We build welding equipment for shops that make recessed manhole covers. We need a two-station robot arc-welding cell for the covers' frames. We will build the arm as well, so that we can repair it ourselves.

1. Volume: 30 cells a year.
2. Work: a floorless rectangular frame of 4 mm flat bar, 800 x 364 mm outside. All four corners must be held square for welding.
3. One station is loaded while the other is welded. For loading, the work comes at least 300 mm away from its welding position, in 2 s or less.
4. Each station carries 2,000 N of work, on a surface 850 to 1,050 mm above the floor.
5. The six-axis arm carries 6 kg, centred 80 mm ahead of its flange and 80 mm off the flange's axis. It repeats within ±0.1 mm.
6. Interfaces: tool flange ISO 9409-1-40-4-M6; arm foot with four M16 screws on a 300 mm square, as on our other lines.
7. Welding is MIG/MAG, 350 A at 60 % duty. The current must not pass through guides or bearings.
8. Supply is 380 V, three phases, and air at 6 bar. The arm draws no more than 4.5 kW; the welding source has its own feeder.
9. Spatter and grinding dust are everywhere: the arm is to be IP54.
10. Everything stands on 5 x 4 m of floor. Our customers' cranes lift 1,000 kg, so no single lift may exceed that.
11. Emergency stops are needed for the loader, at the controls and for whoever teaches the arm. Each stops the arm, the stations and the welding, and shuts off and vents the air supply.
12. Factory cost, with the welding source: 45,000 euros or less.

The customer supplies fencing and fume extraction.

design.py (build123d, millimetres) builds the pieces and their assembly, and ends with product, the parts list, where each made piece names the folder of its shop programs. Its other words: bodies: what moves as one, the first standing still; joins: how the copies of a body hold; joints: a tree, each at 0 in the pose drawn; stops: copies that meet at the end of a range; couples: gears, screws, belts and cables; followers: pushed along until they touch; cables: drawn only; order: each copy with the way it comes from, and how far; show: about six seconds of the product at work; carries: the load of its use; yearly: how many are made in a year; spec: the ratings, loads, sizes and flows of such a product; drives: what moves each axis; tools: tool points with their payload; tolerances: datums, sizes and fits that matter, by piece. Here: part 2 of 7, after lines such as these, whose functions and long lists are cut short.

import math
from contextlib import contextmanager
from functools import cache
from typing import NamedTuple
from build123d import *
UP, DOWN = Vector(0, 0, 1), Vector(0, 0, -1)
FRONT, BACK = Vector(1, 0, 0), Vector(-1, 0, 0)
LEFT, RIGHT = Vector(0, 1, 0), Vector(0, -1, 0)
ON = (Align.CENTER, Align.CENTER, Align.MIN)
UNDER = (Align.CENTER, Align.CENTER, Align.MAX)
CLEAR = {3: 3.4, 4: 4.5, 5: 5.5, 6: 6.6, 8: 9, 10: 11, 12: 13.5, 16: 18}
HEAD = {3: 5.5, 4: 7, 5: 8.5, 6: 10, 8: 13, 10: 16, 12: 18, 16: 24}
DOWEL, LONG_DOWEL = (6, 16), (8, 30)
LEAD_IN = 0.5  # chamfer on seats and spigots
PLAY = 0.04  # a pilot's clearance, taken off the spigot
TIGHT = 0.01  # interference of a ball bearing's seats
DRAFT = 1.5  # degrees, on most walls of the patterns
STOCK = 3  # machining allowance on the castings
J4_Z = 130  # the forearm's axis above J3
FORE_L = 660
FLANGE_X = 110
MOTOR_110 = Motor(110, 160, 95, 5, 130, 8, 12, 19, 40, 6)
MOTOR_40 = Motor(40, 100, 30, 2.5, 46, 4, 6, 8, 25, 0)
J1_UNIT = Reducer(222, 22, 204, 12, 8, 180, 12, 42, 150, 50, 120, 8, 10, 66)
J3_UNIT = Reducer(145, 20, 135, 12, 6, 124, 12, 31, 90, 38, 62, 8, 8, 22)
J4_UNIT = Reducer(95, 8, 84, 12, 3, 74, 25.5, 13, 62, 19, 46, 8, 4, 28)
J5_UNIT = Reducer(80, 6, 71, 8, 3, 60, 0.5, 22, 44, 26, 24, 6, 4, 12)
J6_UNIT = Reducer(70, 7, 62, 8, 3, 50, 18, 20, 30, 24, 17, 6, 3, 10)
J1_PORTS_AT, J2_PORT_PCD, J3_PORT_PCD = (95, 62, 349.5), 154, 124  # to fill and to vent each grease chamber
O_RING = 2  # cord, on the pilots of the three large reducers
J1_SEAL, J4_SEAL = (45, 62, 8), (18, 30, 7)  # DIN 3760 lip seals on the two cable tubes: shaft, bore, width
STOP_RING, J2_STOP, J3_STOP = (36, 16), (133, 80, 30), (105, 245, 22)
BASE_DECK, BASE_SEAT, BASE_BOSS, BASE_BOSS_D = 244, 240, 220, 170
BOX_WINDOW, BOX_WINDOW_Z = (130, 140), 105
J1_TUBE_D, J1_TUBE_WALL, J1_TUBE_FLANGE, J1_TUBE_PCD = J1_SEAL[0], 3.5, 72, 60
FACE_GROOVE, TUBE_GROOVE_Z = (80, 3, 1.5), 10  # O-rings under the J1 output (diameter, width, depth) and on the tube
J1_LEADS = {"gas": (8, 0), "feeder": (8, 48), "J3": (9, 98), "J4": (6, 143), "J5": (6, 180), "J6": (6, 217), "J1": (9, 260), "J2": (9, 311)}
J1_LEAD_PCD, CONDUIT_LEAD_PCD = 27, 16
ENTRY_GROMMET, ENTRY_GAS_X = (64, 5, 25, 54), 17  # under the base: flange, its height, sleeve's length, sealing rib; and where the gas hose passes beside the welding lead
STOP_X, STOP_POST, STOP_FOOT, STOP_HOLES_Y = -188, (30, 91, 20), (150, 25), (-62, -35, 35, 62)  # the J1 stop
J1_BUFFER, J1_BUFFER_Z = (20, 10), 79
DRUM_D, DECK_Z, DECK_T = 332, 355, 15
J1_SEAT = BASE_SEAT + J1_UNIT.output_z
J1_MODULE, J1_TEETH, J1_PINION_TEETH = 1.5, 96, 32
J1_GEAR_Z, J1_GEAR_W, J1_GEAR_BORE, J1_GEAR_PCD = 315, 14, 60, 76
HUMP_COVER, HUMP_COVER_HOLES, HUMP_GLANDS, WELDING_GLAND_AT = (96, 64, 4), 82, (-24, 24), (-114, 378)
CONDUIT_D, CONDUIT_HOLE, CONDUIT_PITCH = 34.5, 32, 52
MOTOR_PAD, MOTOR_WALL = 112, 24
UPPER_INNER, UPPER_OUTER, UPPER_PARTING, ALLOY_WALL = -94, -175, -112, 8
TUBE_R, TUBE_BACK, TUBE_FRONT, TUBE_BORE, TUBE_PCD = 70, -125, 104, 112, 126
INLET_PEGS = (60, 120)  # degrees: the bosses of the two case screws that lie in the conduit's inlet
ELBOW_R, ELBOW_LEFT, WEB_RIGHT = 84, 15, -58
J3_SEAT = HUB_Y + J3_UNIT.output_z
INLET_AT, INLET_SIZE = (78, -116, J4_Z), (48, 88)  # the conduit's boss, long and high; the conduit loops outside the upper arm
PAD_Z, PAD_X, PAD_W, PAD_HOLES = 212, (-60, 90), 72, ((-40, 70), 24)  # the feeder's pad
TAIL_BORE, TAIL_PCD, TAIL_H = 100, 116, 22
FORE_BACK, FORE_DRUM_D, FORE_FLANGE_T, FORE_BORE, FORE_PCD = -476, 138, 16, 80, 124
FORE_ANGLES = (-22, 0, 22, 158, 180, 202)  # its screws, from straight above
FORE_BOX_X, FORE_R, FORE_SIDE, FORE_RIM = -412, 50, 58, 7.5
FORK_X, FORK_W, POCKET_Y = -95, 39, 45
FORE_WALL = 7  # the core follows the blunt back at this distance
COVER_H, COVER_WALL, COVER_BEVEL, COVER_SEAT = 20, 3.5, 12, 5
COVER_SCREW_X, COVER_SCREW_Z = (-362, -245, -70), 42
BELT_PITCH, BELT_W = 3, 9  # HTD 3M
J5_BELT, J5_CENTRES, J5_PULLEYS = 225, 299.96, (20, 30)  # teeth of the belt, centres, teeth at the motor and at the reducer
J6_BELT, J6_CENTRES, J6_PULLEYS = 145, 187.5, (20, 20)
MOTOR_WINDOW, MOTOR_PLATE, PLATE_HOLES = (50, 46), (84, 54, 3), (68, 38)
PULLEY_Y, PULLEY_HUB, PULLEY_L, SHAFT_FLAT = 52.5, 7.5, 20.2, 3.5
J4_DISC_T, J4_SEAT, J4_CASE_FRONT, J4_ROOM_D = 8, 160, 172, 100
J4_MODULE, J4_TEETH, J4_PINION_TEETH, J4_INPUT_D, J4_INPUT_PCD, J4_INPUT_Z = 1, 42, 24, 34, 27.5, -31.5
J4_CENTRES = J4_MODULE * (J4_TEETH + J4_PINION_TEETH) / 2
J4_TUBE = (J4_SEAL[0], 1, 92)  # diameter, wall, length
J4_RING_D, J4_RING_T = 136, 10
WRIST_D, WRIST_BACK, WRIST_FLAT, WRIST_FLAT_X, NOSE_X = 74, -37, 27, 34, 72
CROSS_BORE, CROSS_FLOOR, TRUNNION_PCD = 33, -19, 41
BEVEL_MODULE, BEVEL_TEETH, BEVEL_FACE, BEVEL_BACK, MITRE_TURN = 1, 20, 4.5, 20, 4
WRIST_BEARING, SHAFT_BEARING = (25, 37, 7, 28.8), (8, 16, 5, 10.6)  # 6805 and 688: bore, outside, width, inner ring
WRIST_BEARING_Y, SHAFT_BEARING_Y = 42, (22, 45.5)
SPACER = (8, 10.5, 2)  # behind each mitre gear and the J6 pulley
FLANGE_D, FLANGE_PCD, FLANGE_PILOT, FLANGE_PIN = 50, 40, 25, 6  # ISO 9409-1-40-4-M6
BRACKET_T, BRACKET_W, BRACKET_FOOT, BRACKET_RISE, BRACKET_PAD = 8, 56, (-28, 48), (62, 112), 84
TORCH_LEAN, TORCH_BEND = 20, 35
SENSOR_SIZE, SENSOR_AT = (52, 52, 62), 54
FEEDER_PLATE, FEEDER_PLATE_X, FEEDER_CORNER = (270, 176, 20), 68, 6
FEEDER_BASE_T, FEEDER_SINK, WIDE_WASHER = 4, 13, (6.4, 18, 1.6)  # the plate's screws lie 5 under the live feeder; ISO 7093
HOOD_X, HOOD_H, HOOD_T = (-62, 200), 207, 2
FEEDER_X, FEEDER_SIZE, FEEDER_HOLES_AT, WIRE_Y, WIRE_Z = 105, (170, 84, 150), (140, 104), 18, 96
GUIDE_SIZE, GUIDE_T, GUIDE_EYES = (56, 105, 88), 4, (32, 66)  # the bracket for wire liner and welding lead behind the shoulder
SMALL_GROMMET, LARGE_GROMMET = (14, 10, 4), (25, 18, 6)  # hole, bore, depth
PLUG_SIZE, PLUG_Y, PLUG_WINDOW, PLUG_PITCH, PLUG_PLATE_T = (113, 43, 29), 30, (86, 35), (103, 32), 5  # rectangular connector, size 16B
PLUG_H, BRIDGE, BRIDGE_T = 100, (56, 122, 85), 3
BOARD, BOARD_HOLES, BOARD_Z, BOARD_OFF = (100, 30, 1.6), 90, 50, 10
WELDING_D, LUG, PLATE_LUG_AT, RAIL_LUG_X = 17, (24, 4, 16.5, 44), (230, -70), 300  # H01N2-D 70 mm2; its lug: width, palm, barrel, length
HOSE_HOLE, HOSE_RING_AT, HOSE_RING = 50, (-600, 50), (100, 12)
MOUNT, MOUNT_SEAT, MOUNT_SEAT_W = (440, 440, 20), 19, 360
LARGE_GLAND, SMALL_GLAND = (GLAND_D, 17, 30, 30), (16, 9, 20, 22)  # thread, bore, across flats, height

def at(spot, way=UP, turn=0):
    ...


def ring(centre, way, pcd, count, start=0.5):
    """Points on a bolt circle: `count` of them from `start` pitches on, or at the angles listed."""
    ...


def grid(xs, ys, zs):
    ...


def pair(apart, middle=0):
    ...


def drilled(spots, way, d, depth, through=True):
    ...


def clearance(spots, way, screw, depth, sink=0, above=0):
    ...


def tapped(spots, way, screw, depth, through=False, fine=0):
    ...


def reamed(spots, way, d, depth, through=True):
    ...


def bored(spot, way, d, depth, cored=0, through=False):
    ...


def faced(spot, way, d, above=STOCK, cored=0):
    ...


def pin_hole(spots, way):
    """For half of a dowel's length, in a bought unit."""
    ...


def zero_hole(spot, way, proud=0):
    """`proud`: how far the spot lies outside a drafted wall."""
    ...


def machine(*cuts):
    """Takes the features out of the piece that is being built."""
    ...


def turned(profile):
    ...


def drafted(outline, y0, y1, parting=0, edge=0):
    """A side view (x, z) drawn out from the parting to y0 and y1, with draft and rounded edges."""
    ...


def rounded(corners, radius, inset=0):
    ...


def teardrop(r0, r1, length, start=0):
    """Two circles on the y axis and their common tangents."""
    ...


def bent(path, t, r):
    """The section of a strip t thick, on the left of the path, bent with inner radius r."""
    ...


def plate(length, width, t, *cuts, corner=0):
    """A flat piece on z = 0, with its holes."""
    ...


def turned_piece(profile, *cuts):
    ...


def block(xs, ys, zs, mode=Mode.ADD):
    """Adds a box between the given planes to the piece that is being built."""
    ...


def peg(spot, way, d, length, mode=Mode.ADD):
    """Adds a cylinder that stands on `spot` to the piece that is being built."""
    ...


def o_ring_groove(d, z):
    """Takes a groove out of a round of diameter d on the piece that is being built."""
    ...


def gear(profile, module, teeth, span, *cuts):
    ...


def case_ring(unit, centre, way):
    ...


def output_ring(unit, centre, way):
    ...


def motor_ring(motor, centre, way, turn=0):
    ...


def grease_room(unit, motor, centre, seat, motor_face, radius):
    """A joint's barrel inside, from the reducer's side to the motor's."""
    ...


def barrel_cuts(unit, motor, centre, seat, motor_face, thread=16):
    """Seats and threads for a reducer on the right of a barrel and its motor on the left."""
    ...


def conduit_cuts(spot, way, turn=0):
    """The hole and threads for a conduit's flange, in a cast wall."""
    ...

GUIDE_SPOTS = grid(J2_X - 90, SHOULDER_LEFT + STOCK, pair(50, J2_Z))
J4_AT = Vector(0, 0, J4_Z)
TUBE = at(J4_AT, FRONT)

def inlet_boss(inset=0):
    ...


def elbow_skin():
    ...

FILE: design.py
@cache
def elbow_rooms():
    """The cores: the tube with the conduit's inlet, and the J3 grease chamber."""
    mouth = TUBE_BORE - 2 * STOCK
    with BuildPart() as tube:
        with Locations(TUBE):
            add(turned([(0, TUBE_BACK), (TAIL_BORE, TUBE_BACK), (TAIL_BORE, TUBE_BACK + 14), (2 * TUBE_R - 22, TUBE_BACK + 22), (2 * TUBE_R - 22, -60), (2 * TUBE_R - 14, -30),
                        (2 * TUBE_R - 14, TUBE_FRONT - 34), (TUBE_BORE + 2, TUBE_FRONT - 24), (TUBE_BORE + 2, TUBE_FRONT - 10), (mouth, TUBE_FRONT - 8), (mouth, TUBE_FRONT + STOCK), (0, TUBE_FRONT + STOCK)]))
        add(inlet_boss(ALLOY_WALL - 1))
        for screw in ring(J4_AT + FRONT * (TUBE_FRONT - 26), FRONT, TUBE_PCD, INLET_PEGS):
            peg(screw, FRONT, 15, 22, Mode.SUBTRACT)
        add(drafted(rounded([(-60, 44), (84, 44), (84, J4_Z), (-70, J4_Z)], 12), WEB_RIGHT + ALLOY_WALL, ELBOW_LEFT - ALLOY_WALL, edge=(4, 0)))
        with Locations(at((0, 0, 0), LEFT)):
            Cylinder(ELBOW_R - 9, 300, mode=Mode.SUBTRACT)
    return tube.part, grease_room(J3_UNIT, MOTOR_110, Vector(0, 0, 0), J3_SEAT, ELBOW_LEFT, ELBOW_R - 15)


ELBOW_PLUG = tapped([(68, WEB_RIGHT, 62)], RIGHT, 12, ALLOY_WALL + 1, through=True, fine=1.5)
J3_PORTS = tapped(ring(LEFT * ELBOW_LEFT, LEFT, J3_PORT_PCD, (0, 90)), LEFT, 10, MOTOR_WALL + 1, through=True, fine=1)
J3_MOTOR_FACE = faced((6, ELBOW_LEFT, -16), LEFT, (200, 150))
J3_CUTS = barrel_cuts(J3_UNIT, MOTOR_110, Vector(0, 0, 0), J3_SEAT, ELBOW_LEFT, thread=17)
TUBE_CUTS = [
    faced(J4_AT + FRONT * TUBE_FRONT, FRONT, 2 * TUBE_R + 6, cored=TUBE_BORE - 2 * STOCK),
    bored(J4_AT + FRONT * TUBE_FRONT, FRONT, TUBE_BORE, 10, cored=TUBE_BORE - 2 * STOCK),
    tapped(ring(J4_AT + FRONT * TUBE_FRONT, FRONT, TUBE_PCD, 6, 0), FRONT, 6, 14),
]
TAIL_HOLES = tapped(ring(J4_AT + FRONT * TUBE_BACK, BACK, TAIL_PCD, 4), BACK, 4, 9)
PAD_FACE = faced((sum(PAD_X) / 2, 0, PAD_Z), UP, (PAD_X[1] - PAD_X[0] + 24, PAD_W + 16))
FEEDER_HOLES = tapped(grid(PAD_HOLES[0], pair(2 * PAD_HOLES[1]), PAD_Z), UP, 6, 14)
ELBOW_CONDUIT = conduit_cuts(INLET_AT, RIGHT, 90)
ELBOW_ZERO = zero_hole((-ELBOW_R, J3_SEAT + 10, 0), BACK, 1)
# To the J3 motor and to the feeder's motor; then the gas hose's, on the conduit's boss
OUTLET_X, OUTLET_WAYS, GAS_WAY = -82, [UP.rotate(Axis.X, angle) for angle in (-90, 24)], Vector(0, -0.08, 1).normalized()
GAS_IN = 36
GAS_AT = Vector(INLET_AT) + (0, GAS_IN, INLET_SIZE[1] / 2 + 0.08 * GAS_IN)
ELBOW_OUTLETS = [drilled([spot], way, SMALL_GROMMET[0], ALLOY_WALL + 1) for spot, way in [*((J4_AT + FRONT * OUTLET_X + way * (TUBE_R - 4), way) for way in OUTLET_WAYS), (GAS_AT, GAS_WAY)]]


def make_elbow():
    with BuildPart() as elbow:
        add(elbow_skin())
        add(elbow_rooms(), mode=Mode.SUBTRACT)
        machine(J3_MOTOR_FACE, *J3_CUTS, *TUBE_CUTS, TAIL_HOLES, PAD_FACE, FEEDER_HOLES, *ELBOW_CONDUIT, *ELBOW_OUTLETS, ELBOW_PLUG, J3_PORTS, ELBOW_ZERO)
    return elbow.part


def fore_outline(inset=0, back=FORE_BOX_X):
    """The forearm from the side: round at the wrist, blunt at the back."""
    r = FORE_R - inset
    with BuildSketch() as outline:
        Polygon((0, -r), (0, r), (back + inset, r), (back + inset, -r), align=None)
        fillet(outline.vertices().group_by(Axis.X)[0], 36 - inset)
        Circle(r)
    return outline.sketch


@cache
def fore_skin():
    with BuildPart() as skin:
        add(drafted(fore_outline(), -FORE_SIDE - STOCK, FORE_SIDE + STOCK))
        with BuildPart():
            with Locations(at((FORE_BACK, 0, 0), FRONT)):
                add(turned([(0, -STOCK), (FORE_DRUM_D, -STOCK), (FORE_DRUM_D, 34), (FORE_DRUM_D - 10, 48), (2 * FORE_R - 6, 74), (2 * FORE_R - 10, 110), (0, 110)]))
            x, z = FORE_BACK + FORE_FLANGE_T + STOCK, FORE_R - 1
            flats = rounded([(FORE_BACK - 20, -90), (x, -90), (x, -z), (x + 120, -z), (x + 120, z), (x, z), (x, 90), (FORE_BACK - 20, 90)], 2.5)
            add(drafted(flats, -FORE_DRUM_D / 2 - 2, FORE_DRUM_D / 2 + 2), mode=Mode.INTERSECT)
    return skin.part


@cache
def fore_rooms():
    """The cores: the hollow with the motors' windows, and the fork's gap; and the belt pockets, which the pattern forms."""
    with BuildPart() as hollow:
        extrude(Plane.XZ * fore_outline(FORE_WALL), amount=FORK_W, both=True)
        fillet(hollow.faces().filter_by(Plane.XZ).edges(), 10)
        split(bisect_by=Plane.YZ.offset(FORK_X - ALLOY_WALL), keep=Keep.BOTTOM)
        with BuildPart():
            with Locations(at((FORE_BACK, 0, 0), FRONT)):
                add(turned([(0, -STOCK), (FORE_BORE - 2 * STOCK, -STOCK), (FORE_BORE - 2 * STOCK, 10), (120, 16, 4), (120, 38), (74, 70), (74, 120), (0, 120)]))
            Box(1200, 200, 2 * FORE_R - 18, mode=Mode.INTERSECT)
        with BuildSketch(Plane.XZ):
            with Locations((-J5_CENTRES, 0), (-J6_CENTRES, 0)):
                RectangleRounded(*MOTOR_WINDOW, 6)
        extrude(amount=POCKET_Y + 4, both=True)
    with BuildPart() as gap:
        with BuildSketch():
            with Locations((FORK_X + 90, 0)):
                RectangleRounded(180, 2 * FORK_W, 22)
        extrude(amount=FORE_R + 20, both=True)
    with BuildPart() as pockets:
        with BuildSketch(mode=Mode.PRIVATE) as pocket:
            add(fore_outline(FORE_RIM))
            with Locations(*[(s.X, s.Z) for s in COVER_SPOTS]):
                Circle(6, mode=Mode.SUBTRACT)
            fillet([v for v in pocket.vertices() if any(abs(v.X - s.X) < 7 for s in COVER_SPOTS)], 4)
        for side in (-1, 1):
            extrude(Plane.XZ.offset(-side * (FORE_SIDE + STOCK)) * pocket.sketch, amount=FORE_SIDE + STOCK - POCKET_Y - 2, dir=(0, -side, 0), taper=DRAFT)
    return hollow.part, gap.part, pockets.part


COVER_SPOTS = grid(COVER_SCREW_X, 0, pair(2 * COVER_SCREW_Z))
FORE_FLANGE_HOLES = clearance(ring((FORE_BACK + FORE_FLANGE_T, 0, 0), FRONT, FORE_PCD, FORE_ANGLES), FRONT, 5, FORE_FLANGE_T)
FORE_FLANGE_FACES = [faced(FRONT * (FORE_BACK + FORE_FLANGE_T + 12) + way * (FORE_R + 1), way, (24, FORE_DRUM_D), above=FORE_DRUM_D / 2 - FORE_R) for way in (UP, DOWN)]


def plate_spots(x, y):
    return grid(pair(PLATE_HOLES[0], x), y, pair(PLATE_HOLES[1]))


def cheek_cuts(way, motor_x):
    floor = way * POCKET_Y
    return [
        faced(way * FORE_SIDE + FRONT * (FORE_BOX_X + FORE_R) / 2, way, (FORE_R - FORE_BOX_X + 2, 2 * FORE_R + 16)),
        faced(floor, way, J5_UNIT.flange + 2, above=FORE_SIDE - POCKET_Y),
        bored(floor, way, J5_UNIT.body, POCKET_Y - FORK_W, through=True),
        tapped(case_ring(J5_UNIT, floor, way), way, J5_UNIT.screw, POCKET_Y - FORK_W, through=True),
        faced(floor + FRONT * motor_x, way, (MOTOR_PLATE[0] + 12, MOTOR_PLATE[1] + 6)),
        tapped(plate_spots(motor_x, floor.Y), way, 4, POCKET_Y - FORK_W, through=True),
        tapped([s + way * FORE_SIDE for s in COVER_SPOTS], way, 4, 9),
    ]


RIGHT_CHEEK, LEFT_CHEEK = cheek_cuts(RIGHT, -J5_CENTRES), cheek_cuts(LEFT, -J6_CENTRES)
FORE_BACK_CUTS = [
    faced((FORE_BACK, 0, 0), BACK, FORE_DRUM_D + 6, cored=FORE_BORE - 2 * STOCK),
    bored((FORE_BACK, 0, 0), BACK, FORE_BORE, 6, cored=FORE_BORE - 2 * STOCK),
]
FORE_ZERO = zero_hole((FORK_X - 6, 0, FORE_R), UP)


def make_forearm():
    with BuildPart() as arm:
        add(fore_skin())
        add(fore_rooms(), mode=Mode.SUBTRACT)
        machine(*FORE_BACK_CUTS, *RIGHT_CHEEK, *LEFT_CHEEK, *FORE_FLANGE_FACES, FORE_FLANGE_HOLES, FORE_ZERO)
    return arm.part


def cover_shell(inset):
    with BuildPart() as shell:
        with BuildSketch(Plane.XY.offset(-1.5)):
            add(fore_outline(1.5 + inset))
        extrude(amount=COVER_H + 1.5 - inset, taper=3)
        chamfer(shell.faces().sort_by(Axis.Z)[-1].edges(), COVER_BEVEL - 0.6 * inset)
    return shell.part


@cache
def cover_room():
    with BuildPart() as room:
        add(cover_shell(COVER_WALL))
        with Locations(*[(s.X, s.Z, -1.5) for s in COVER_SPOTS]):
            Cone(6.5, 7.5, COVER_H, align=ON, mode=Mode.SUBTRACT)
    return room.part


COVER_HOLES = clearance([(s.X, s.Z, COVER_SEAT) for s in COVER_SPOTS], UP, 4, COVER_SEAT, above=COVER_H)
COVER_CUTS = [faced(((FORE_BOX_X + FORE_R) / 2, 0, 0), DOWN, (FORE_R - FORE_BOX_X + 16, 2 * FORE_R + 16), above=1.5), COVER_HOLES]


def make_belt_cover():
    """It lies with its rim on z = 0."""
    with BuildPart() as cover:
        add(cover_shell(0))
        add(cover_room(), mode=Mode.SUBTRACT)
        machine(*COVER_CUTS)
    return cover.part


# ================================================================ the arm's turned, cut and bent pieces
J1_TUBE = [(J1_TUBE_D - 2 * J1_TUBE_WALL, -6, 1), (J1_TUBE_FLANGE, -6, 0.5), (J1_TUBE_FLANGE, 0), (J1_TUBE_D - PLAY, 0), (J1_TUBE_D - PLAY, DECK_Z - BASE_BOSS, 1.5),
           (J1_TUBE_D - 2 * J1_TUBE_WALL, DECK_Z - BASE_BOSS, 1)]
J1_TUBE_SCREWS = clearance(ring((0, 0, -6), DOWN, J1_TUBE_PCD, 4), DOWN, 4, 6)


def make_j1_tube():
    with BuildPart() as tube:
        add(turned(J1_TUBE))
        o_ring_groove(J1_TUBE_D, TUBE_GROOVE_Z)
        machine(J1_TUBE_SCREWS)
    return tube.part


# The J1 stop is drawn flat, y upward. It bears the drive's peak torque elastically; a runaway at full speed bends it, and it is then changed
STOP_SCREWS = clearance(grid(STOP_HOLES_Y, STOP_FOOT[1], STOP_POST[2] / 2), LEFT, 10, STOP_FOOT[1])
BUFFER_THREADS = [tapped([side * STOP_POST[0] / 2 + (0, J1_BUFFER_Z, STOP_POST[2] / 2)], side, 6, 13) for side in (BACK, FRONT)]


def stop_blank():
    with BuildPart() as blank:
        with BuildSketch() as outline:
            Rectangle(*STOP_FOOT, align=ON[::2])
            Rectangle(*STOP_POST[:2], align=ON[::2])
            fillet([v for v in outline.vertices().group_by(Axis.Y)[1] if abs(v.X) < STOP_POST[0]], 8)
        extrude(amount=STOP_POST[2])
    return blank.part


def make_j1_stop():
    with BuildPart() as stop:
        add(stop_blank())
        machine(STOP_SCREWS, *BUFFER_THREADS)
    return stop.part


HUMP_COVER_SCREWS = clearance(grid(pair(HUMP_COVER_HOLES), 0, HUMP_COVER[2]), UP, 4, HUMP_COVER[2])
HUMP_GLAND_THREADS = tapped(grid(HUMP_GLANDS[0], pair(HUMP_GLANDS[1]), HUMP_COVER[2]), UP, SMALL_GLAND[0], HUMP_COVER[2], through=True, fine=1.5)


def make_hump_cover():
    return plate(*HUMP_COVER, HUMP_COVER_SCREWS, HUMP_GLAND_THREADS, corner=20)


def tip(module, teeth):
    return module * (teeth + 2)


J1_GEAR = [(J1_GEAR_BORE, 0, LEAD_IN), (tip(J1_MODULE, J1_TEETH), 0), (tip(J1_MODULE, J1_TEETH), J1_GEAR_W), (J1_GEAR_BORE, J1_GEAR_W, LEAD_IN)]
J1_GEAR_SCREWS = clearance(ring((0, 0, J1_GEAR_W), UP, J1_GEAR_PCD, 6), UP, 5, J1_GEAR_W, sink=6)


def make_j1_gear():
    return gear(J1_GEAR, J1_MODULE, J1_TEETH, (0, J1_GEAR_W), J1_GEAR_SCREWS)


def pinion_profile(motor, module, teeth, hub_d, span, start):
    """Along the motor's shaft, from its flange: the hub, then the teeth."""
    return [(motor.shaft, start, 0.3), (hub_d, start, LEAD_IN), (hub_d, span[0]), (tip(module, teeth), span[0]), (tip(module, teeth), span[1]), (motor.shaft, span[1], 0.3)]


J1_PINION_SPAN = (DECK_Z - J1_GEAR_Z - J1_GEAR_W - 1, DECK_Z - J1_GEAR_Z + 1)
J1_PINION = pinion_profile(MOTOR_110, J1_MODULE, J1_PINION_TEETH, 40, J1_PINION_SPAN, 9)
KEYWAY_DEPTH = 2.8
J1_PINION_SET = tapped([(20, 0, 17)], FRONT, 5, 20 - MOTOR_110.shaft / 2 - KEYWAY_DEPTH, through=True)


def keyway(motor, span):
    block((0, motor.shaft / 2 + KEYWAY_DEPTH), pair(motor.key), span, Mode.SUBTRACT)


def make_j1_pinion():
    with BuildPart() as pinion:
        add(gear(J1_PINION, J1_MODULE, J1_PINION_TEETH, J1_PINION_SPAN, J1_PINION_SET))
        keyway(MOTOR_110, (0, J1_PINION_SPAN[1]))
    return pinion.part


# The J4 cartridge's pieces are drawn along z from J3, with x upward
J4_DISC_FRONT = TUBE_FRONT + J4_DISC_T
J4_MOTOR_AT = Vector(-J4_CENTRES, 0, TUBE_FRONT - 3)
J4_DISC = [(J4_TUBE[0] + PLAY, TUBE_FRONT - 3, LEAD_IN), (TUBE_BORE - PLAY, TUBE_FRONT - 3, LEAD_IN), (TUBE_BORE - PLAY, TUBE_FRONT), (2 * TUBE_R, TUBE_FRONT, 0.3), (2 * TUBE_R, J4_DISC_FRONT, 0.3),
           (J4_ROOM_D - PLAY, J4_DISC_FRONT), (J4_ROOM_D - PLAY, J4_DISC_FRONT + 3, LEAD_IN), (J4_TUBE[0] + PLAY, J4_DISC_FRONT + 3, LEAD_IN)]
J4_DISC_CUTS = [bored(J4_MOTOR_AT, DOWN, MOTOR_40.pilot, J4_DISC_T + 6, through=True), tapped(motor_ring(MOTOR_40, J4_MOTOR_AT, DOWN), DOWN, 4, 8),
                clearance(ring((0, 0, TUBE_FRONT), DOWN, TUBE_PCD, 6, 0), DOWN, 6, J4_DISC_T)]


def make_j4_motor_disc():
    return turned_piece(J4_DISC, *J4_DISC_CUTS)


J4_CASE = [(J4_ROOM_D, J4_DISC_FRONT, LEAD_IN), (2 * TUBE_R, J4_DISC_FRONT, 0.3), (2 * TUBE_R, J4_CASE_FRONT, 1), (J4_UNIT.flange + 2, J4_CASE_FRONT, LEAD_IN), (J4_UNIT.flange + 2, J4_SEAT),
           (J4_UNIT.body, J4_SEAT, LEAD_IN), (J4_UNIT.body, J4_SEAT - 20, LEAD_IN), (J4_ROOM_D, J4_SEAT - 20)]
J4_CASE_SCREWS = clearance(ring((0, 0, J4_CASE_FRONT), UP, TUBE_PCD, 6, 0), UP, 6, J4_CASE_FRONT - J4_DISC_FRONT, sink=10)
J4_UNIT_HOLES = tapped(case_ring(J4_UNIT, (0, 0, J4_SEAT), UP), UP, J4_UNIT.screw, 9)
J4_PORTS = [tapped([out * TUBE_R + UP * (J4_DISC_FRONT + 14)], out, 10, TUBE_R - J4_ROOM_D / 2 + 1, through=True, fine=1) for out in (RIGHT, RIGHT.rotate(Axis.Z, -60))]
J4_CASE_ZERO = zero_hole((0, -TUBE_R, J4_CASE_FRONT - 8), RIGHT)


def make_j4_case():
    return turned_piece(J4_CASE, J4_CASE_SCREWS, J4_UNIT_HOLES, *J4_PORTS, J4_CASE_ZERO)


J4_GEAR_SPAN = (J4_SEAT + J4_INPUT_Z - 8, J4_SEAT + J4_INPUT_Z + 2)
J4_GEAR = [(21, J4_GEAR_SPAN[0], 0.3), (tip(J4_MODULE, J4_TEETH), J4_GEAR_SPAN[0]), (tip(J4_MODULE, J4_TEETH), J4_GEAR_SPAN[1]), (J4_INPUT_D, J4_GEAR_SPAN[1], 0.3),
           (J4_INPUT_D, J4_SEAT + J4_INPUT_Z), (21, J4_SEAT + J4_INPUT_Z)]
J4_GEAR_SCREWS = clearance(ring((0, 0, J4_GEAR_SPAN[0]), DOWN, J4_INPUT_PCD, 6), DOWN, 3, 8)


def make_j4_gear():
    return gear(J4_GEAR, J4_MODULE, J4_TEETH, J4_GEAR_SPAN, J4_GEAR_SCREWS)


J4_PINION_SPAN = (J4_GEAR_SPAN[0] - J4_MOTOR_AT.Z - 1, J4_GEAR_SPAN[1] - J4_MOTOR_AT.Z)
J4_PINION = pinion_profile(MOTOR_40, J4_MODULE, J4_PINION_TEETH, 18, J4_PINION_SPAN, 7)
J4_PINION_SET = tapped([(9, 0, 13)], FRONT, 4, 5.6, through=True)


def make_j4_pinion():
    return gear(J4_PINION, J4_MODULE, J4_PINION_TEETH, J4_PINION_SPAN, J4_PINION_SET)


def make_j4_tube():
    d, wall, length = J4_TUBE
    return turned([(d - 2 * wall, 0), (d, 0), (d, length), (d - 2 * wall, length)])


J4_RING_FRONT = FORE_L + FORE_BACK
J4_OUTPUT_X = J4_SEAT + J4_UNIT.output_z
J4_SEAL_X = J4_RING_FRONT + 5 - J4_SEAL[2] - LEAD_IN
J4_RING = [(26, J4_OUTPUT_X), (J4_UNIT.output, J4_OUTPUT_X), (J4_UNIT.output, J4_RING_FRONT - J4_RING_T, LEAD_IN), (J4_RING_D, J4_RING_FRONT - J4_RING_T, LEAD_IN), (J4_RING_D, J4_RING_FRONT, LEAD_IN),
           (FORE_BORE - PLAY, J4_RING_FRONT), (FORE_BORE - PLAY, J4_RING_FRONT + 5, LEAD_IN), (J4_SEAL[1], J4_RING_FRONT + 5, LEAD_IN), (J4_SEAL[1], J4_SEAL_X), (26, J4_SEAL_X)]
J4_RING_SCREWS = clearance(output_ring(J4_UNIT, (0, 0, J4_RING_FRONT + 5), UP), UP, J4_UNIT.output_screw, J4_RING_FRONT + 5 - J4_OUTPUT_X, sink=4)
J4_RING_HOLES = tapped(ring((0, 0, J4_RING_FRONT), UP, FORE_PCD, FORE_ANGLES), UP, 5, J4_RING_T, through=True)
J4_RING_ZERO = zero_hole((0, -J4_RING_D / 2, J4_RING_FRONT - J4_RING_T / 2), RIGHT)


def make_j4_ring():
    return turned_piece(J4_RING, J4_RING_SCREWS, J4_RING_HOLES, J4_RING_ZERO)


TAIL = [(0, TAIL_H - 5), (TAIL_BORE - 12, TAIL_H - 5), (TAIL_BORE, TAIL_H - 11), (TAIL_BORE, 0, LEAD_IN), (2 * TUBE_R - 8, 0, LEAD_IN), (2 * TUBE_R - 8, TAIL_H, 9), (0, TAIL_H)]
TAIL_SCREWS = clearance(ring((0, 0, 6), UP, TAIL_PCD, 4), UP, 4, 6, above=TAIL_H - 6)


def make_tail_cap():
    return turned_piece(TAIL, TAIL_SCREWS)


PLATE_SCREWS = clearance(motor_ring(MOTOR_40, (0, 0, MOTOR_PLATE[2]), UP), UP, 4, MOTOR_PLATE[2])
PLATE_SLOTS = clearance(grid(*map(pair, PLATE_HOLES), MOTOR_PLATE[2]), UP, 4, MOTOR_PLATE[2])


def make_motor_plate():
    """Its slots tension the belt."""
    with BuildPart() as body:
        add(plate(*MOTOR_PLATE, PLATE_SCREWS, corner=8))
        with BuildSketch():
            Circle(MOTOR_40.pilot / 2 + 0.15)
            with Locations(*[(s.X, s.Y) for s in PLATE_SLOTS.spots]):
                SlotCenterToCenter(4, CLEAR[4])
        extrude(amount=MOTOR_PLATE[2], mode=Mode.SUBTRACT)
    return body.part


# The wrist is drawn along z, J6's axis; x is upward, and J5's reducer lies on +y
WRIST = [(0, WRIST_BACK), (WRIST_D - 30, WRIST_BACK), (WRIST_D - 9, WRIST_BACK + 5), (WRIST_D, WRIST_BACK + 16), (WRIST_D, NOSE_X, LEAD_IN), (J6_UNIT.body, NOSE_X, LEAD_IN),
         (J6_UNIT.body, NOSE_X - J6_UNIT.below - 2), (28, NOSE_X - J6_UNIT.below - 2), (28, 0), (0, 0)]
WRIST_FLATS = [faced(way * WRIST_FLAT + UP * (WRIST_FLAT_X - 45), way, (100, 90), above=WRIST_D / 2 - WRIST_FLAT) for way in (LEFT, RIGHT)]
J5_OUTPUT_SEAT = bored(LEFT * WRIST_FLAT, LEFT, J5_UNIT.output, WRIST_FLAT - (POCKET_Y + J5_UNIT.flange_h - J5_UNIT.output_z))
J5_OUTPUT_HOLES = clearance(output_ring(J5_UNIT, LEFT * -CROSS_FLOOR, RIGHT), RIGHT, J5_UNIT.output_screw, WRIST_FLAT + CROSS_FLOOR - J5_OUTPUT_SEAT.depth)
CROSS_SEAT = bored(RIGHT * WRIST_FLAT, RIGHT, CROSS_BORE, WRIST_FLAT - CROSS_FLOOR)
TRUNNION_HOLES = tapped(ring(RIGHT * WRIST_FLAT, RIGHT, TRUNNION_PCD, 4), RIGHT, 3, 7)
NOSE_HOLES = tapped(case_ring(J6_UNIT, (0, 0, NOSE_X), UP), UP, J6_UNIT.screw, 8)
WRIST_ZEROS = [zero_hole(out * WRIST_D / 2 + UP * (NOSE_X - 10), out) for out in (FRONT, BACK)]  # for J5 and for J6


def make_wrist():
    return turned_piece(WRIST, *WRIST_FLATS, J5_OUTPUT_SEAT, CROSS_SEAT, J5_OUTPUT_HOLES, TRUNNION_HOLES, NOSE_HOLES, *WRIST_ZEROS)


NOSE_SEAT, NOSE_END = NOSE_X + J6_UNIT.flange_h, FLANGE_X - 17
NOSE_CAP = [(J6_UNIT.body + 1, NOSE_SEAT), (J6_UNIT.flange + 0.2, NOSE_SEAT), (J6_UNIT.flange + 0.2, NOSE_X + 0.5), (WRIST_D, NOSE_X + 0.5, 0.3), (WRIST_D, NOSE_END, 2.5), (J6_UNIT.body + 1, NOSE_END, 0.3)]
NOSE_SCREWS = clearance(case_ring(J6_UNIT, (0, 0, NOSE_END), UP), UP, J6_UNIT.screw, NOSE_END - NOSE_SEAT, sink=8)


def make_nose_cap():
    return turned_piece(NOSE_CAP, NOSE_SCREWS)


J6_OUTPUT_X = NOSE_X + J6_UNIT.output_z
TOOL_FLANGE = [(8, J6_OUTPUT_X), (J6_UNIT.output, J6_OUTPUT_X), (J6_UNIT.output, J6_OUTPUT_X - 2, 0.3), (FLANGE_D, J6_OUTPUT_X - 2, LEAD_IN), (FLANGE_D, FLANGE_X, LEAD_IN),
               (FLANGE_PILOT, FLANGE_X, LEAD_IN), (FLANGE_PILOT, FLANGE_X - 9), (8, FLANGE_X - 9)]
J6_OUTPUT_HOLES = clearance(output_ring(J6_UNIT, (0, 0, FLANGE_X - 9), UP), UP, J6_UNIT.output_screw, FLANGE_X - 9 - J6_OUTPUT_X)
TOOL_HOLES = tapped(ring((0, 0, FLANGE_X), UP, FLANGE_PCD, 4), UP, 6, 10)
TOOL_PIN = reamed([(FLANGE_PCD / 2, 0, FLANGE_X)], UP, FLANGE_PIN, FLANGE_X - J6_OUTPUT_X + 2)
FLANGE_ZERO = zero_hole((-FLANGE_D / 2, 0, FLANGE_X - 8), BACK)


def make_tool_flange():
    return turned_piece(TOOL_FLANGE, J6_OUTPUT_HOLES, TOOL_HOLES, TOOL_PIN, FLANGE_ZERO)


# Trunnion, bevel shaft and bearing cap are drawn along z, outward from the wrist centre
(INNER_Y, OUTER_Y), SMALL_W = SHAFT_BEARING_Y, SHAFT_BEARING[2]
SMALL_JOURNAL, SMALL_SEAT = SHAFT_BEARING[0] + TIGHT / 2, SHAFT_BEARING[1] - TIGHT
WRIST_JOURNAL, WRIST_SEAT = WRIST_BEARING[0] + TIGHT, WRIST_BEARING[1] - TIGHT

TRUNNION = [(SMALL_SEAT, INNER_Y, 0.3), (CROSS_BORE - PLAY, INNER_Y, LEAD_IN), (CROSS_BORE - PLAY, WRIST_FLAT), (50, WRIST_FLAT, 0.3), (50, WRIST_FLAT + 5, LEAD_IN), (28, WRIST_FLAT + 5),
            (28, WRIST_BEARING_Y), (WRIST_JOURNAL, WRIST_BEARING_Y), (WRIST_JOURNAL, OUTER_Y + SMALL_W, LEAD_IN), (SMALL_SEAT, OUTER_Y + SMALL_W, 0.3), (SMALL_SEAT, OUTER_Y),
            (13, OUTER_Y), (13, INNER_Y + SMALL_W), (SMALL_SEAT, INNER_Y + SMALL_W)]
TRUNNION_SCREWS = clearance(ring((0, 0, WRIST_FLAT + 5), UP, TRUNNION_PCD, 4), UP, 3, 5)


def make_trunnion():
    return turned_piece(TRUNNION, TRUNNION_SCREWS)


SHAFT_ENDS = (11, PULLEY_Y + PULLEY_L)
BEVEL_SHAFT = [(0, SHAFT_ENDS[0]), (8, SHAFT_ENDS[0], 0.3), (8, INNER_Y - 0.5), (SMALL_JOURNAL, INNER_Y), (SMALL_JOURNAL, INNER_Y + SMALL_W), (10, INNER_Y + SMALL_W),
               (10, OUTER_Y), (SMALL_JOURNAL, OUTER_Y), (SMALL_JOURNAL, OUTER_Y + SMALL_W), (8, OUTER_Y + SMALL_W + 0.5), (8, SHAFT_ENDS[1], 0.3), (0, SHAFT_ENDS[1])]
SHAFT_FLATS = (BEVEL_BACK - 4, PULLEY_Y + PULLEY_HUB / 2)  # under the set screws
FLAT_L = 6


def make_bevel_shaft():
    with BuildPart() as shaft:
        add(turned(BEVEL_SHAFT))
        for z in SHAFT_FLATS:
            block((SHAFT_FLAT, 5), (-5, 5), pair(FLAT_L, z), Mode.SUBTRACT)
    return shaft.part


CAP_TOP = POCKET_Y + J5_UNIT.flange_h
BEARING_CAP = [(WRIST_SEAT, FORK_W, LEAD_IN), (J5_UNIT.body - PLAY, FORK_W, LEAD_IN), (J5_UNIT.body - PLAY, POCKET_Y), (J5_UNIT.flange, POCKET_Y, 0.3), (J5_UNIT.flange, CAP_TOP, LEAD_IN),
               (33, CAP_TOP, 0.3), (33, WRIST_BEARING_Y + WRIST_BEARING[2]), (WRIST_SEAT, WRIST_BEARING_Y + WRIST_BEARING[2])]
CAP_SCREWS = clearance(case_ring(J5_UNIT, (0, 0, CAP_TOP), UP), UP, J5_UNIT.screw, J5_UNIT.flange_h)


def make_bearing_cap():
    return turned_piece(BEARING_CAP, CAP_SCREWS)


PAD_WAY = Vector(-math.sin(math.radians(TORCH_LEAN)), 0, math.cos(math.radians(TORCH_LEAN)))
PAD_UP = Vector(PAD_WAY.Z, 0, -PAD_WAY.X)
PAD_START = Vector(BRACKET_FOOT[1] + BRACKET_RISE[0], 0, BRACKET_RISE[1])
SENSOR = Plane(PAD_START + PAD_WAY * SENSOR_AT, x_dir=PAD_WAY, z_dir=PAD_UP).location  # x along the torch, z away from the bracket
BRACKET_SCREWS = clearance(ring((0, 0, BRACKET_T), UP, FLANGE_PCD, 4), UP, 6, BRACKET_T)
BRACKET_PIN = reamed([(FLANGE_PCD / 2, 0, BRACKET_T)], UP, FLANGE_PIN, BRACKET_T)
SENSOR_SPOTS = grid(0, pair(32), 0)
SENSOR_SCREWS = clearance([(SENSOR * Pos(s)).position - PAD_UP * BRACKET_T for s in SENSOR_SPOTS], -PAD_UP, 6, BRACKET_T)
SENSOR_PIN_HOLES = pin_hole(grid(pair(32), 0, 0), DOWN)
SENSOR_PINS = reamed([(SENSOR * Pos(s)).position - PAD_UP * BRACKET_T for s in SENSOR_PIN_HOLES.spots], -PAD_UP, DOWEL[0], BRACKET_T)
BRACKET_PILOT = reamed([(0, 0, BRACKET_T)], UP, 16, BRACKET_T)
PILOT_PLUG = [(0, -5), (FLANGE_PILOT - PLAY / 2, -5, LEAD_IN), (FLANGE_PILOT - PLAY / 2, 0), (BRACKET_PILOT.d + 3 * TIGHT, 0), (BRACKET_PILOT.d + 3 * TIGHT, BRACKET_T, LEAD_IN), (0, BRACKET_T)]


def make_pilot_plug():
    """It centres the bracket in the ISO 9409-1 flange."""
    return turned(PILOT_PLUG)


def make_torch_bracket():
    end = PAD_START + PAD_WAY * BRACKET_PAD
    with BuildPart() as bracket:
        extrude(Plane.XZ * bent([(BRACKET_FOOT[0], 0), (BRACKET_FOOT[1], 0), (PAD_START.X, PAD_START.Z), (end.X, end.Z)], BRACKET_T, 10), amount=BRACKET_W / 2, both=True)
        machine(BRACKET_SCREWS, BRACKET_PIN, BRACKET_PILOT, SENSOR_SCREWS, SENSOR_PINS)
    return bracket.part


PLATE_TOP = FEEDER_PLATE[2]
HOOD_RIGHT = -FEEDER_PLATE[1] / 2
FEEDER_PLATE_SCREWS = clearance(grid([x - FEEDER_PLATE_X for x in PAD_HOLES[0]], pair(2 * PAD_HOLES[1]), PLATE_TOP), UP, 6, PLATE_TOP, sink=FEEDER_SINK)._replace(head=WIDE_WASHER[1] + 2)
FEEDER_FEET = tapped(grid(pair(FEEDER_HOLES_AT[0], FEEDER_X - FEEDER_PLATE_X), pair(FEEDER_HOLES_AT[1], WIRE_Y), PLATE_TOP), UP, 6, 14)
HOOD_FEET = tapped(grid(pair(180), HOOD_RIGHT + 18, PLATE_TOP), UP, 6, 14)


def make_feeder_plate():
    """It insulates the feeder, which is at welding voltage, from the arm; so its threads are blind."""
    return plate(*FEEDER_PLATE, FEEDER_PLATE_SCREWS, FEEDER_FEET, HOOD_FEET, corner=FEEDER_CORNER)


HOOD_SCREWS = clearance([(s.X + FEEDER_PLATE_X, s.Y, HOOD_T) for s in HOOD_FEET.spots], UP, 6, HOOD_T)
HOOD_PORT = drilled([(95, HOOD_RIGHT, 70)], RIGHT, 34, HOOD_T)  # before the feed motor's end cap
HOOD_HOLE = drilled([(175, HOOD_RIGHT, 60)], RIGHT, 16, HOOD_T)


def make_feeder_hood():
    with BuildPart() as hood:
        section = bent([(-HOOD_RIGHT, HOOD_H), (HOOD_RIGHT, HOOD_H), (HOOD_RIGHT, 0), (HOOD_RIGHT + 30, 0)], HOOD_T, 2)
        extrude(Plane.YZ.offset(HOOD_X[0]) * section, amount=HOOD_X[1] - HOOD_X[0], dir=FRONT)
        machine(HOOD_SCREWS, HOOD_PORT, HOOD_HOLE)
    return hood.part


GUIDE_FOOT = 45
GUIDE_SCREWS = clearance(grid(GUIDE_SIZE[0] / 2 - 14, GUIDE_T, pair(GUIDE_SPOTS[1].Z - GUIDE_SPOTS[0].Z)), LEFT, 6, GUIDE_T)
GUIDE_EYE, WELDING_EYE = (drilled([(0, y, GUIDE_SIZE[1] - GUIDE_FOOT)], UP, size[0], GUIDE_T) for y, size in zip(GUIDE_EYES, (SMALL_GROMMET, LARGE_GROMMET)))


def make_wire_guide():
    width, height, reach = GUIDE_SIZE
    with BuildPart() as guide:
        extrude(Plane.YZ * bent([(reach, height - GUIDE_FOOT), (0, height - GUIDE_FOOT), (0, -GUIDE_FOOT)], GUIDE_T, 5), amount=width / 2, both=True)
        machine(GUIDE_SCREWS, GUIDE_EYE, WELDING_EYE)
    return guide.part


# The connector plate is drawn flat: x is upward on the base, z outward
PLUG_SPOTS = grid(-12, pair(2 * PLUG_Y), PLUG_PLATE_T)
PLUG_HOLES = tapped([s + hole for s in PLUG_SPOTS for hole in grid(*map(pair, PLUG_PITCH), 0)], UP, 4, PLUG_PLATE_T, through=True)
PLATE_FIXINGS = clearance(grid(pair(BOX_WINDOW[1] + 16), pair(BOX_WINDOW[0] + 24), PLUG_PLATE_T), UP, 5, PLUG_PLATE_T)
BOARD_POSTS = tapped(grid(BOARD_Z, pair(BOARD_HOLES), 0), DOWN, 3, PLUG_PLATE_T, through=True)


def make_connector_plate():
    with BuildPart() as body:
        add(plate(BOX_WINDOW[1] + 34, BOX_WINDOW[0] + 42, PLUG_PLATE_T, PLUG_HOLES, PLATE_FIXINGS, BOARD_POSTS, corner=8))
        with BuildSketch():
            with Locations(*[(s.X, s.Y) for s in PLUG_SPOTS]):
                RectangleRounded(*PLUG_WINDOW, 3)
        extrude(amount=PLUG_PLATE_T, mode=Mode.SUBTRACT)
    return body.part


BRIDGE_HOLE = drilled([(0, 0, BRIDGE[2])], UP, J1_TUBE_D - 2 * J1_TUBE_WALL + 2, BRIDGE_T)


def make_lead_bridge():
    """It stands inside the connector plate, and keeps the leads' twist off the sockets' contacts."""
    width, span, height = BRIDGE
    with BuildPart() as bridge:
        extrude(Plane.YZ * bent([(span / 2, 0), (span / 2, height), (-span / 2, height), (-span / 2, 0)], BRIDGE_T, BRIDGE_T), amount=width / 2, both=True)
        machine(BRIDGE_HOLE)
    return bridge.part


BOARD_SCREWS = clearance(grid(pair(BOARD_HOLES), 0, BOARD[2]), UP, 3, BOARD[2])


CELL_PEGS = drilled([(-23.25, 10.5, BOARD[2]), (23.25, -1.5, BOARD[2])], UP, 2.6, BOARD[2])  # for an AA cell holder


def make_battery_board():
    return plate(*BOARD, BOARD_SCREWS, CELL_PEGS)


# ================================================================ bought for the arm
SMALL_SOCKET = (22, 0, -88)  # the keyed socket of the wrist's motors


def motor_case(m):
    """Its flange lies on z = 0 and its shaft points up; the plugs are on +x."""
    side, rotor = m.flange, rotor_size(m)
    with BuildPart() as case:
        with BuildSketch() as flange:
            Rectangle(side, side)
            chamfer(flange.vertices(), side * 0.08)
        extrude(amount=-m.ear)
        with BuildSketch(Plane.XY.offset(-m.ear)) as body:
            Rectangle(side - 1, side - 1)
            chamfer(body.vertices(), side * 0.31)
        extrude(amount=m.ear - m.length * 0.76)
        if m.key:
            with BuildSketch(Plane.XY.offset(-m.length * 0.3)):  # cooling grooves
                with PolarLocations(side / 2, 4):
                    with GridLocations(1, side * 0.1, 1, 3):
                        Rectangle(6, 4)
            extrude(amount=-m.length * 0.34, mode=Mode.SUBTRACT)
            block(pair(22, side / 2), pair(34), pair(34, -m.length * 0.68))
        else:
            block((0, SMALL_SOCKET[0]), pair(12), pair(14, SMALL_SOCKET[2]))
        with Locations((0, 0, -m.length * 0.76)):
            Cylinder(side * 0.44, m.length * 0.24, align=UNDER)
        chamfer(case.edges().sort_by(Axis.Z)[0], side * 0.06)
        peg((0, 0, 0), UP, m.pilot - PLAY, m.pilot_h)
        peg((0, 0, m.pilot_h), DOWN, m.shaft + 0.1, m.length * 0.8, Mode.SUBTRACT)
        peg((0, 0, -m.ear - 4.9), DOWN, rotor[0] + 0.8, rotor[1] + 0.2, Mode.SUBTRACT)
        machine(*motor_holes(m))
    return case.part


def motor_holes(m):
    """The small motor has two plain holes on one diagonal and two threads on the other."""
    return [clearance(motor_ring(m, (0, 0, -m.ear), DOWN), DOWN, m.screw, m.ear, above=m.length * 0.76)._replace(head=HEAD[m.screw] + 0.6),
            *([] if m.key else [tapped(motor_ring(m, (0, 0, 0), UP), UP, m.screw, m.ear, through=True)])]


def rotor_size(m):
    return m.flange * 0.52, m.length * 0.45


def motor_rotor(m):
    with BuildPart() as rotor:
        peg((0, 0, m.shaft_l), DOWN, m.shaft, m.shaft_l + m.length * 0.72)
        chamfer(rotor.edges().sort_by(Axis.Z)[-1], LEAD_IN)
        peg((0, 0, -m.ear - 5), DOWN, *rotor_size(m))
        if m.key:
            block((0, m.shaft / 2 + KEYWAY_DEPTH - 0.3), pair(m.key), (m.pilot_h + 5, m.shaft_l - 3))
        else:
            block((SHAFT_FLAT, m.shaft), pair(m.shaft), (6, m.shaft_l), Mode.SUBTRACT)
    return rotor.part


def case_screws(u):
    return clearance(case_ring(u, (0, 0, u.flange_h), UP), UP, u.screw, u.flange_h)


def reducer_case(u, input_d, snout=0):
    d, floor = u.body - PLAY, 3 - u.below
    neck = [(24, -u.below), (24, -u.below - snout), (input_d + 0.1, -u.below - snout)] if snout else [(input_d + 0.1, -u.below)]
    with BuildPart() as case:
        add(turned([(input_d + 0.1, floor), (u.output + 0.1, floor), (u.output + 0.1, 7.9), (u.output + 8.1, 7.9), (u.output + 8.1, 11.1), (u.output + 0.1, 11.1), (u.output + 0.1, u.above),
                    (d, u.above, LEAD_IN), (d, u.flange_h), (u.flange, u.flange_h, LEAD_IN), (u.flange, 0), (d, 0), (d, -u.below, 0.3), *neck]))
        machine(case_screws(u))
        if u.screw > 4:
            o_ring_groove(u.body, -u.below / 2)
    return case.part


def output_threads(u):
    return tapped(output_ring(u, (0, 0, u.output_z), UP), UP, u.output_screw, 2 * u.output_screw)


def reducer_output(u, hollow=False):
    d, floor = u.output - PLAY, 3.1 - u.below
    top = [(u.bore, u.output_z)] if hollow else [(0, u.output_z), (0, u.output_z - 9), (u.bore, u.output_z - 9)]
    pin = [pin_hole([(u.output_pcd / 2, 0, u.output_z)], UP)] if u.screw > 4 else []
    return turned_piece([(u.bore, floor), (d, floor), (d, 8), (d + 8, 8), (d + 8, 11), (d, 11), (d, u.output_z, LEAD_IN), *top], output_threads(u), *pin)


J1_INPUT_THREADS = tapped(ring((0, 0, J1_SEAT - J1_GEAR_Z), DOWN, J1_GEAR_PCD, 6), DOWN, 5, 8)
J4_INPUT_THREADS = tapped(ring((0, 0, J4_INPUT_Z), DOWN, J4_INPUT_PCD, 6), DOWN, 3, 4.5, through=True)


def make_j1_input():
    d, z = J1_UNIT.bore - 0.1, J1_SEAT - J1_GEAR_Z
    return turned_piece([(50, z - 4), (J1_GEAR_BORE - PLAY, z - 4, LEAD_IN), (J1_GEAR_BORE - PLAY, z), (90, z), (90, -J1_UNIT.below - 0.1), (d, -J1_UNIT.below - 0.1), (d, 44), (50, 44)], J1_INPUT_THREADS)


def input_set_screw(m, motor_z):
    return tapped([(m.shaft / 2 + 7, 0, motor_z + m.pilot_h + 14)], FRONT, 5, 4.5, through=True)


def input_gear(u, m, motor_z):
    """The keyed input gear of a cycloidal reducer; the motor's flange lies at motor_z."""
    d, start = u.bore - 0.1, motor_z + m.pilot_h + 4
    with BuildPart() as shaft:
        add(turned([(m.shaft, start, LEAD_IN), (m.shaft + 14, start), (m.shaft + 14, -u.below - 0.1), (d, -u.below - 0.1), (d, u.output_z - 9.1), (0, u.output_z - 9.1),
                    (0, motor_z + m.shaft_l + 1), (m.shaft, motor_z + m.shaft_l + 1)]))
        keyway(m, (start, motor_z + m.shaft_l))
        machine(input_set_screw(m, motor_z))
    return shaft.part


def make_j4_input():
    d, z = J4_UNIT.bore - 0.1, -J4_UNIT.below - 0.1
    return turned_piece([(21, J4_INPUT_Z), (J4_INPUT_D - PLAY, J4_INPUT_Z, 0.3), (J4_INPUT_D - PLAY, z), (d, z), (d, 16), (21, 16)], J4_INPUT_THREADS)


def input_shaft(u, end, flat, collar=None):
    with BuildPart() as shaft:
        add(turned([(0, end), (8, end, 0.3), (8, 3.1 - u.below), (u.bore - 0.1, 3.1 - u.below), (u.bore - 0.1, u.output_z - 9.1), (0, u.output_z - 9.1)]))
        block((SHAFT_FLAT, 5), (-5, 5), (end, end + flat), Mode.SUBTRACT)
        if collar:
            peg((0, 0, collar), UP, 10, 3.5)
    return shaft.part


def make_o_ring(bore):
    """As it lies in its groove in a bore."""
    with BuildPart() as seal:
        Torus(bore / 2 - 0.3 * O_RING, O_RING / 2)
    return seal.part


def make_face_o_ring():
    with BuildPart() as seal:
        Torus(FACE_GROOVE[0] / 2, O_RING / 2)
    return seal.part


def make_lip_seal(size):
    """Its air side lies on z = 0."""
    shaft, bore, w = size
    case = [(bore - 1, 0), (bore + 0.2, 0.1 * w), (bore + 0.2, 0.9 * w), (bore - 1, w), (bore - 3.4, w), (bore - 3.4, 0.28 * w)]
    lip = [(shaft + 5, 0.28 * w), (shaft + 5, 0.95 * w), (shaft + 3.4, 0.95 * w), (shaft - 0.3, 0.72 * w), (shaft + 3, 0.28 * w), (shaft + 3.4, 0)]
    return turned(case + lip)


def make_spacer():
    bore, outside, t = SPACER
    return turned([(bore + PLAY, 0), (outside, 0), (outside, t), (bore + PLAY, t)])


def bearing_rings(size):
    bore, outside, width, inner = size
    return (turned([(bore, 0), (inner, 0), (inner, width), (bore, width)]),
            turned([(inner + 0.2, 0), (outside, 0, 0.3), (outside, width, 0.3), (inner + 0.2, width)]))


def belt_radius(teeth):
    return teeth * BELT_PITCH / (2 * math.pi)


HUB_D = 16
PULLEY_SET = tapped([(HUB_D / 2, 0, PULLEY_HUB / 2)], FRONT, 4, 4.6, through=True)


def make_pulley(teeth):
    r = belt_radius(teeth) - 0.38
    with BuildPart() as pulley:
        peg((0, 0, 0), UP, HUB_D, PULLEY_HUB)
        for z in (PULLEY_HUB, PULLEY_L - 1.2):
            peg((0, 0, z), UP, 2 * r + 4, 1.2)
        with BuildSketch(Plane.XY.offset(PULLEY_HUB)):
            Circle(r)
            with PolarLocations(r, teeth):
                Polygon((0.3, 1.15), (-1.28, 0.6), (-1.28, -0.6), (0.3, -1.15), align=None, mode=Mode.SUBTRACT)
        extrude(amount=PULLEY_L - PULLEY_HUB)
        peg((0, 0, 0), UP, 8, PULLEY_L, Mode.SUBTRACT)
        machine(PULLEY_SET)
    return pulley.part


def belt_run(pulleys, centres):
    """The pitch radii, the lean of the straight runs, and their length."""
    r1, r2 = map(belt_radius, pulleys)
    lean = math.asin((r1 - r2) / centres)
    return r1, r2, lean, centres * math.cos(lean)


def pulley_turns(pulleys, centres):
    """How far each pulley is turned for its grooves to take the belt's teeth."""
    r1, r2, lean, run = belt_run(pulleys, centres)
    return [90 - math.degrees(lean + (BELT_PITCH / 2 - s) % BELT_PITCH / r) for r, s in ((r1, 0), (r2, run))]


def make_belt(teeth, pulleys, centres):
    r1, r2, lean, run = belt_run(pulleys, centres)
    wrap = r2 * (math.pi - 2 * lean)

    def point(s, h):
        """s along the pitch line from the top of the motor's pulley, h outside it."""
        lengths = (min(s, run), min(max(s - run, 0), wrap), min(max(s - run - wrap, 0), run), max(s - 2 * run - wrap, 0))
        along, angle = (lengths[0] - lengths[2]) / run, math.pi / 2 - lean - lengths[1] / r2 - lengths[3] / r1
        r = r1 + (r2 - r1) * along + h
        return centres * along + r * math.cos(angle), r * math.sin(angle)

    with BuildPart() as belt:
        with BuildSketch():
            with Locations(Rot(0, 0, -90)):
                add(teardrop(r1 + 0.8, r2 + 0.8, centres))
            Polygon(*[point((k + 0.5) * BELT_PITCH + s, -h) for k in range(teeth) for s, h in ((-0.95, 0.38), (-0.5, 1.5), (0.5, 1.5), (0.95, 0.38))], align=None, mode=Mode.SUBTRACT)
        extrude(amount=BELT_W / 2, both=True)
    return belt.part


BEVEL_SET = tapped([(HUB_D / 2, 0, SHAFT_FLATS[0])], FRONT, 4, 4.6, through=True)


def make_mitre_gear():
    """The apex of its cones lies at the origin."""
    r, slant = BEVEL_MODULE * BEVEL_TEETH / 2, math.sqrt(0.5)
    toe = 1 - BEVEL_FACE * slant / r
    heel = lambda h, w=0: Vector(r + h * slant, w, r - h * slant)
    flank = [(-1.4, 0.86), (-0.5, 0.84), (0, 0.71), (0.5, 0.52), (1, 0.28)]  # height over the pitch cone, half thickness
    outline = [heel(h, w) for h, w in flank] + [heel(h, -w) for h, w in flank[::-1]]
    tooth = Solid.make_loft([Wire.make_polygon([p * k for p in outline]) for k in (1, toe)], True)
    root = heel(-1.25)
    with BuildPart() as wheel:
        add(turned([(8, root.Z * toe + 0.5), (2 * root.X * toe - 1, root.Z * toe + 0.5), (2 * root.X * toe, root.Z * toe), (2 * root.X, root.Z), (HUB_D, root.Z + root.X - HUB_D / 2),
                    (HUB_D, BEVEL_BACK), (8, BEVEL_BACK)]))
        with PolarLocations(0, BEVEL_TEETH):
            add(tooth)
        machine(BEVEL_SET)
    return wheel.part


CONDUIT_SCREWS = clearance(ring((0, 0, 5), UP, CONDUIT_PITCH, 2, 0), UP, 5, 5)


def make_conduit_flange():
    with BuildPart() as flange:
        add(plate(CONDUIT_PITCH + 16, 42, 5, CONDUIT_SCREWS, corner=6))
        peg((0, 0, 0), UP, CONDUIT_D + 6.5, 14)
        peg((0, 0, 0), UP, CONDUIT_D + 0.5, 14, Mode.SUBTRACT)
    return flange.part


def make_j1_buffer():
    d, height = J1_BUFFER
    return turned([(0, -10), (6, -10, 0.6), (6, 0), (d, 0), (d, height, 1), (0, height)])


def make_stop_ring():
    """It is pushed over the head of an M16 screw."""
    d, height = STOP_RING
    return turned([(HEAD[16] - 0.4, 0, LEAD_IN), (d, 0), (d, height, 1), (HEAD[16] - 0.4, height)])


def make_screw_plug():
    """DIN 908, M12 x 1.5."""
    return socket_screw(12, 12, [(12, 0), (17, 0), (17, 3, 0.5), (0, 3)], 6, 7)


def make_grease_plug():
    """DIN 906, M10 x 1; its taper is left out."""
    return socket_screw(10, 8, [(10, 0), (0, 0)], 5, 4)


J1_WAYS = {name: (ring((0, 0, 0), UP, J1_LEAD_PCD, [angle])[0], d) for name, (d, angle) in J1_LEADS.items()}
LEAD_GRIP = 12


def make_lead_clamp():
    """It is squeezed into the bridge, and holds the leads where their twist begins."""
    bore = BRIDGE_HOLE.d
    with BuildPart() as clamp:
        add(turned([(0, -LEAD_GRIP), (bore + 0.6, -LEAD_GRIP, 1), (bore + 0.6, 0), (bore + 6, 0), (bore + 6, 4), (0, 4)]))
        for spot, d in (way for name, way in J1_WAYS.items() if name != "gas"):
            peg(spot + UP * 4, DOWN, d, LEAD_GRIP + 4, Mode.SUBTRACT)
    return clamp.part


def make_entry_grommet():
    """It shuts the mount plate's hole round the welding lead and the gas hose."""
    flange, height, sleeve, rib = ENTRY_GROMMET
    low, high = pair(MOUNT_SEAT / 2, -MOUNT_SEAT / 2)
    with BuildPart() as entry:
        add(turned([(0, -sleeve), (HOSE_HOLE, -sleeve, 2), (HOSE_HOLE, -MOUNT_SEAT), (rib, low), (rib, high), (HOSE_HOLE, high), (HOSE_HOLE, 0),
                    (flange, 0), (flange, height, 1), (0, height)]))
        for x, d in ((0, WELDING_D), (ENTRY_GAS_X, J1_LEADS["gas"][0])):
            peg((x, 0, height), DOWN, d, sleeve + height, Mode.SUBTRACT)
    return entry.part


SOCKET_SCREWS = clearance(grid(*map(pair, PLUG_PITCH), 5), UP, 4, 5)


def make_socket():
    with BuildPart() as socket:
        add(plate(*PLUG_SIZE[:2], 5, SOCKET_SCREWS, corner=5))
        add(plate(PLUG_WINDOW[0] + 2, PLUG_WINDOW[1] + 4, PLUG_SIZE[2], corner=5))
        block(pair(PLUG_WINDOW[0] - 7), pair(PLUG_WINDOW[1] - 7), (-14, 0))
        block(pair(PLUG_WINDOW[0] - 6), pair(PLUG_WINDOW[1] - 4), (14, PLUG_SIZE[2]), Mode.SUBTRACT)
    return socket.part


def make_plug():
    """Its locking levers are left out."""
    with BuildPart() as plug:
        with Locations((0, 0, PLUG_SIZE[2])):
            add(plate(PLUG_WINDOW[0] + 2, PLUG_SIZE[1], PLUG_H - PLUG_SIZE[2] - 20, corner=5))
        chamfer(plug.faces().sort_by(Axis.Z)[-1].edges(), 4)
        block(pair(PLUG_WINDOW[0] - 6.2), pair(PLUG_WINDOW[1] - 4.2), (14, PLUG_SIZE[2]))
        peg((0, 0, PLUG_H), DOWN, 30, 20)
    return plug.part


POST_THREAD = tapped([(0, 0, BOARD_OFF)], UP, 3, 6, through=True)


def make_board_post():
    with BuildPart() as post:
        with BuildSketch():
            RegularPolygon(2.75, 6, major_radius=False)
        extrude(amount=BOARD_OFF)
        peg((0, 0, 0), DOWN, 3, PLUG_PLATE_T)
        machine(POST_THREAD)
    return post.part


SENSOR_THREADS = tapped(SENSOR_SPOTS, DOWN, 6, 10)
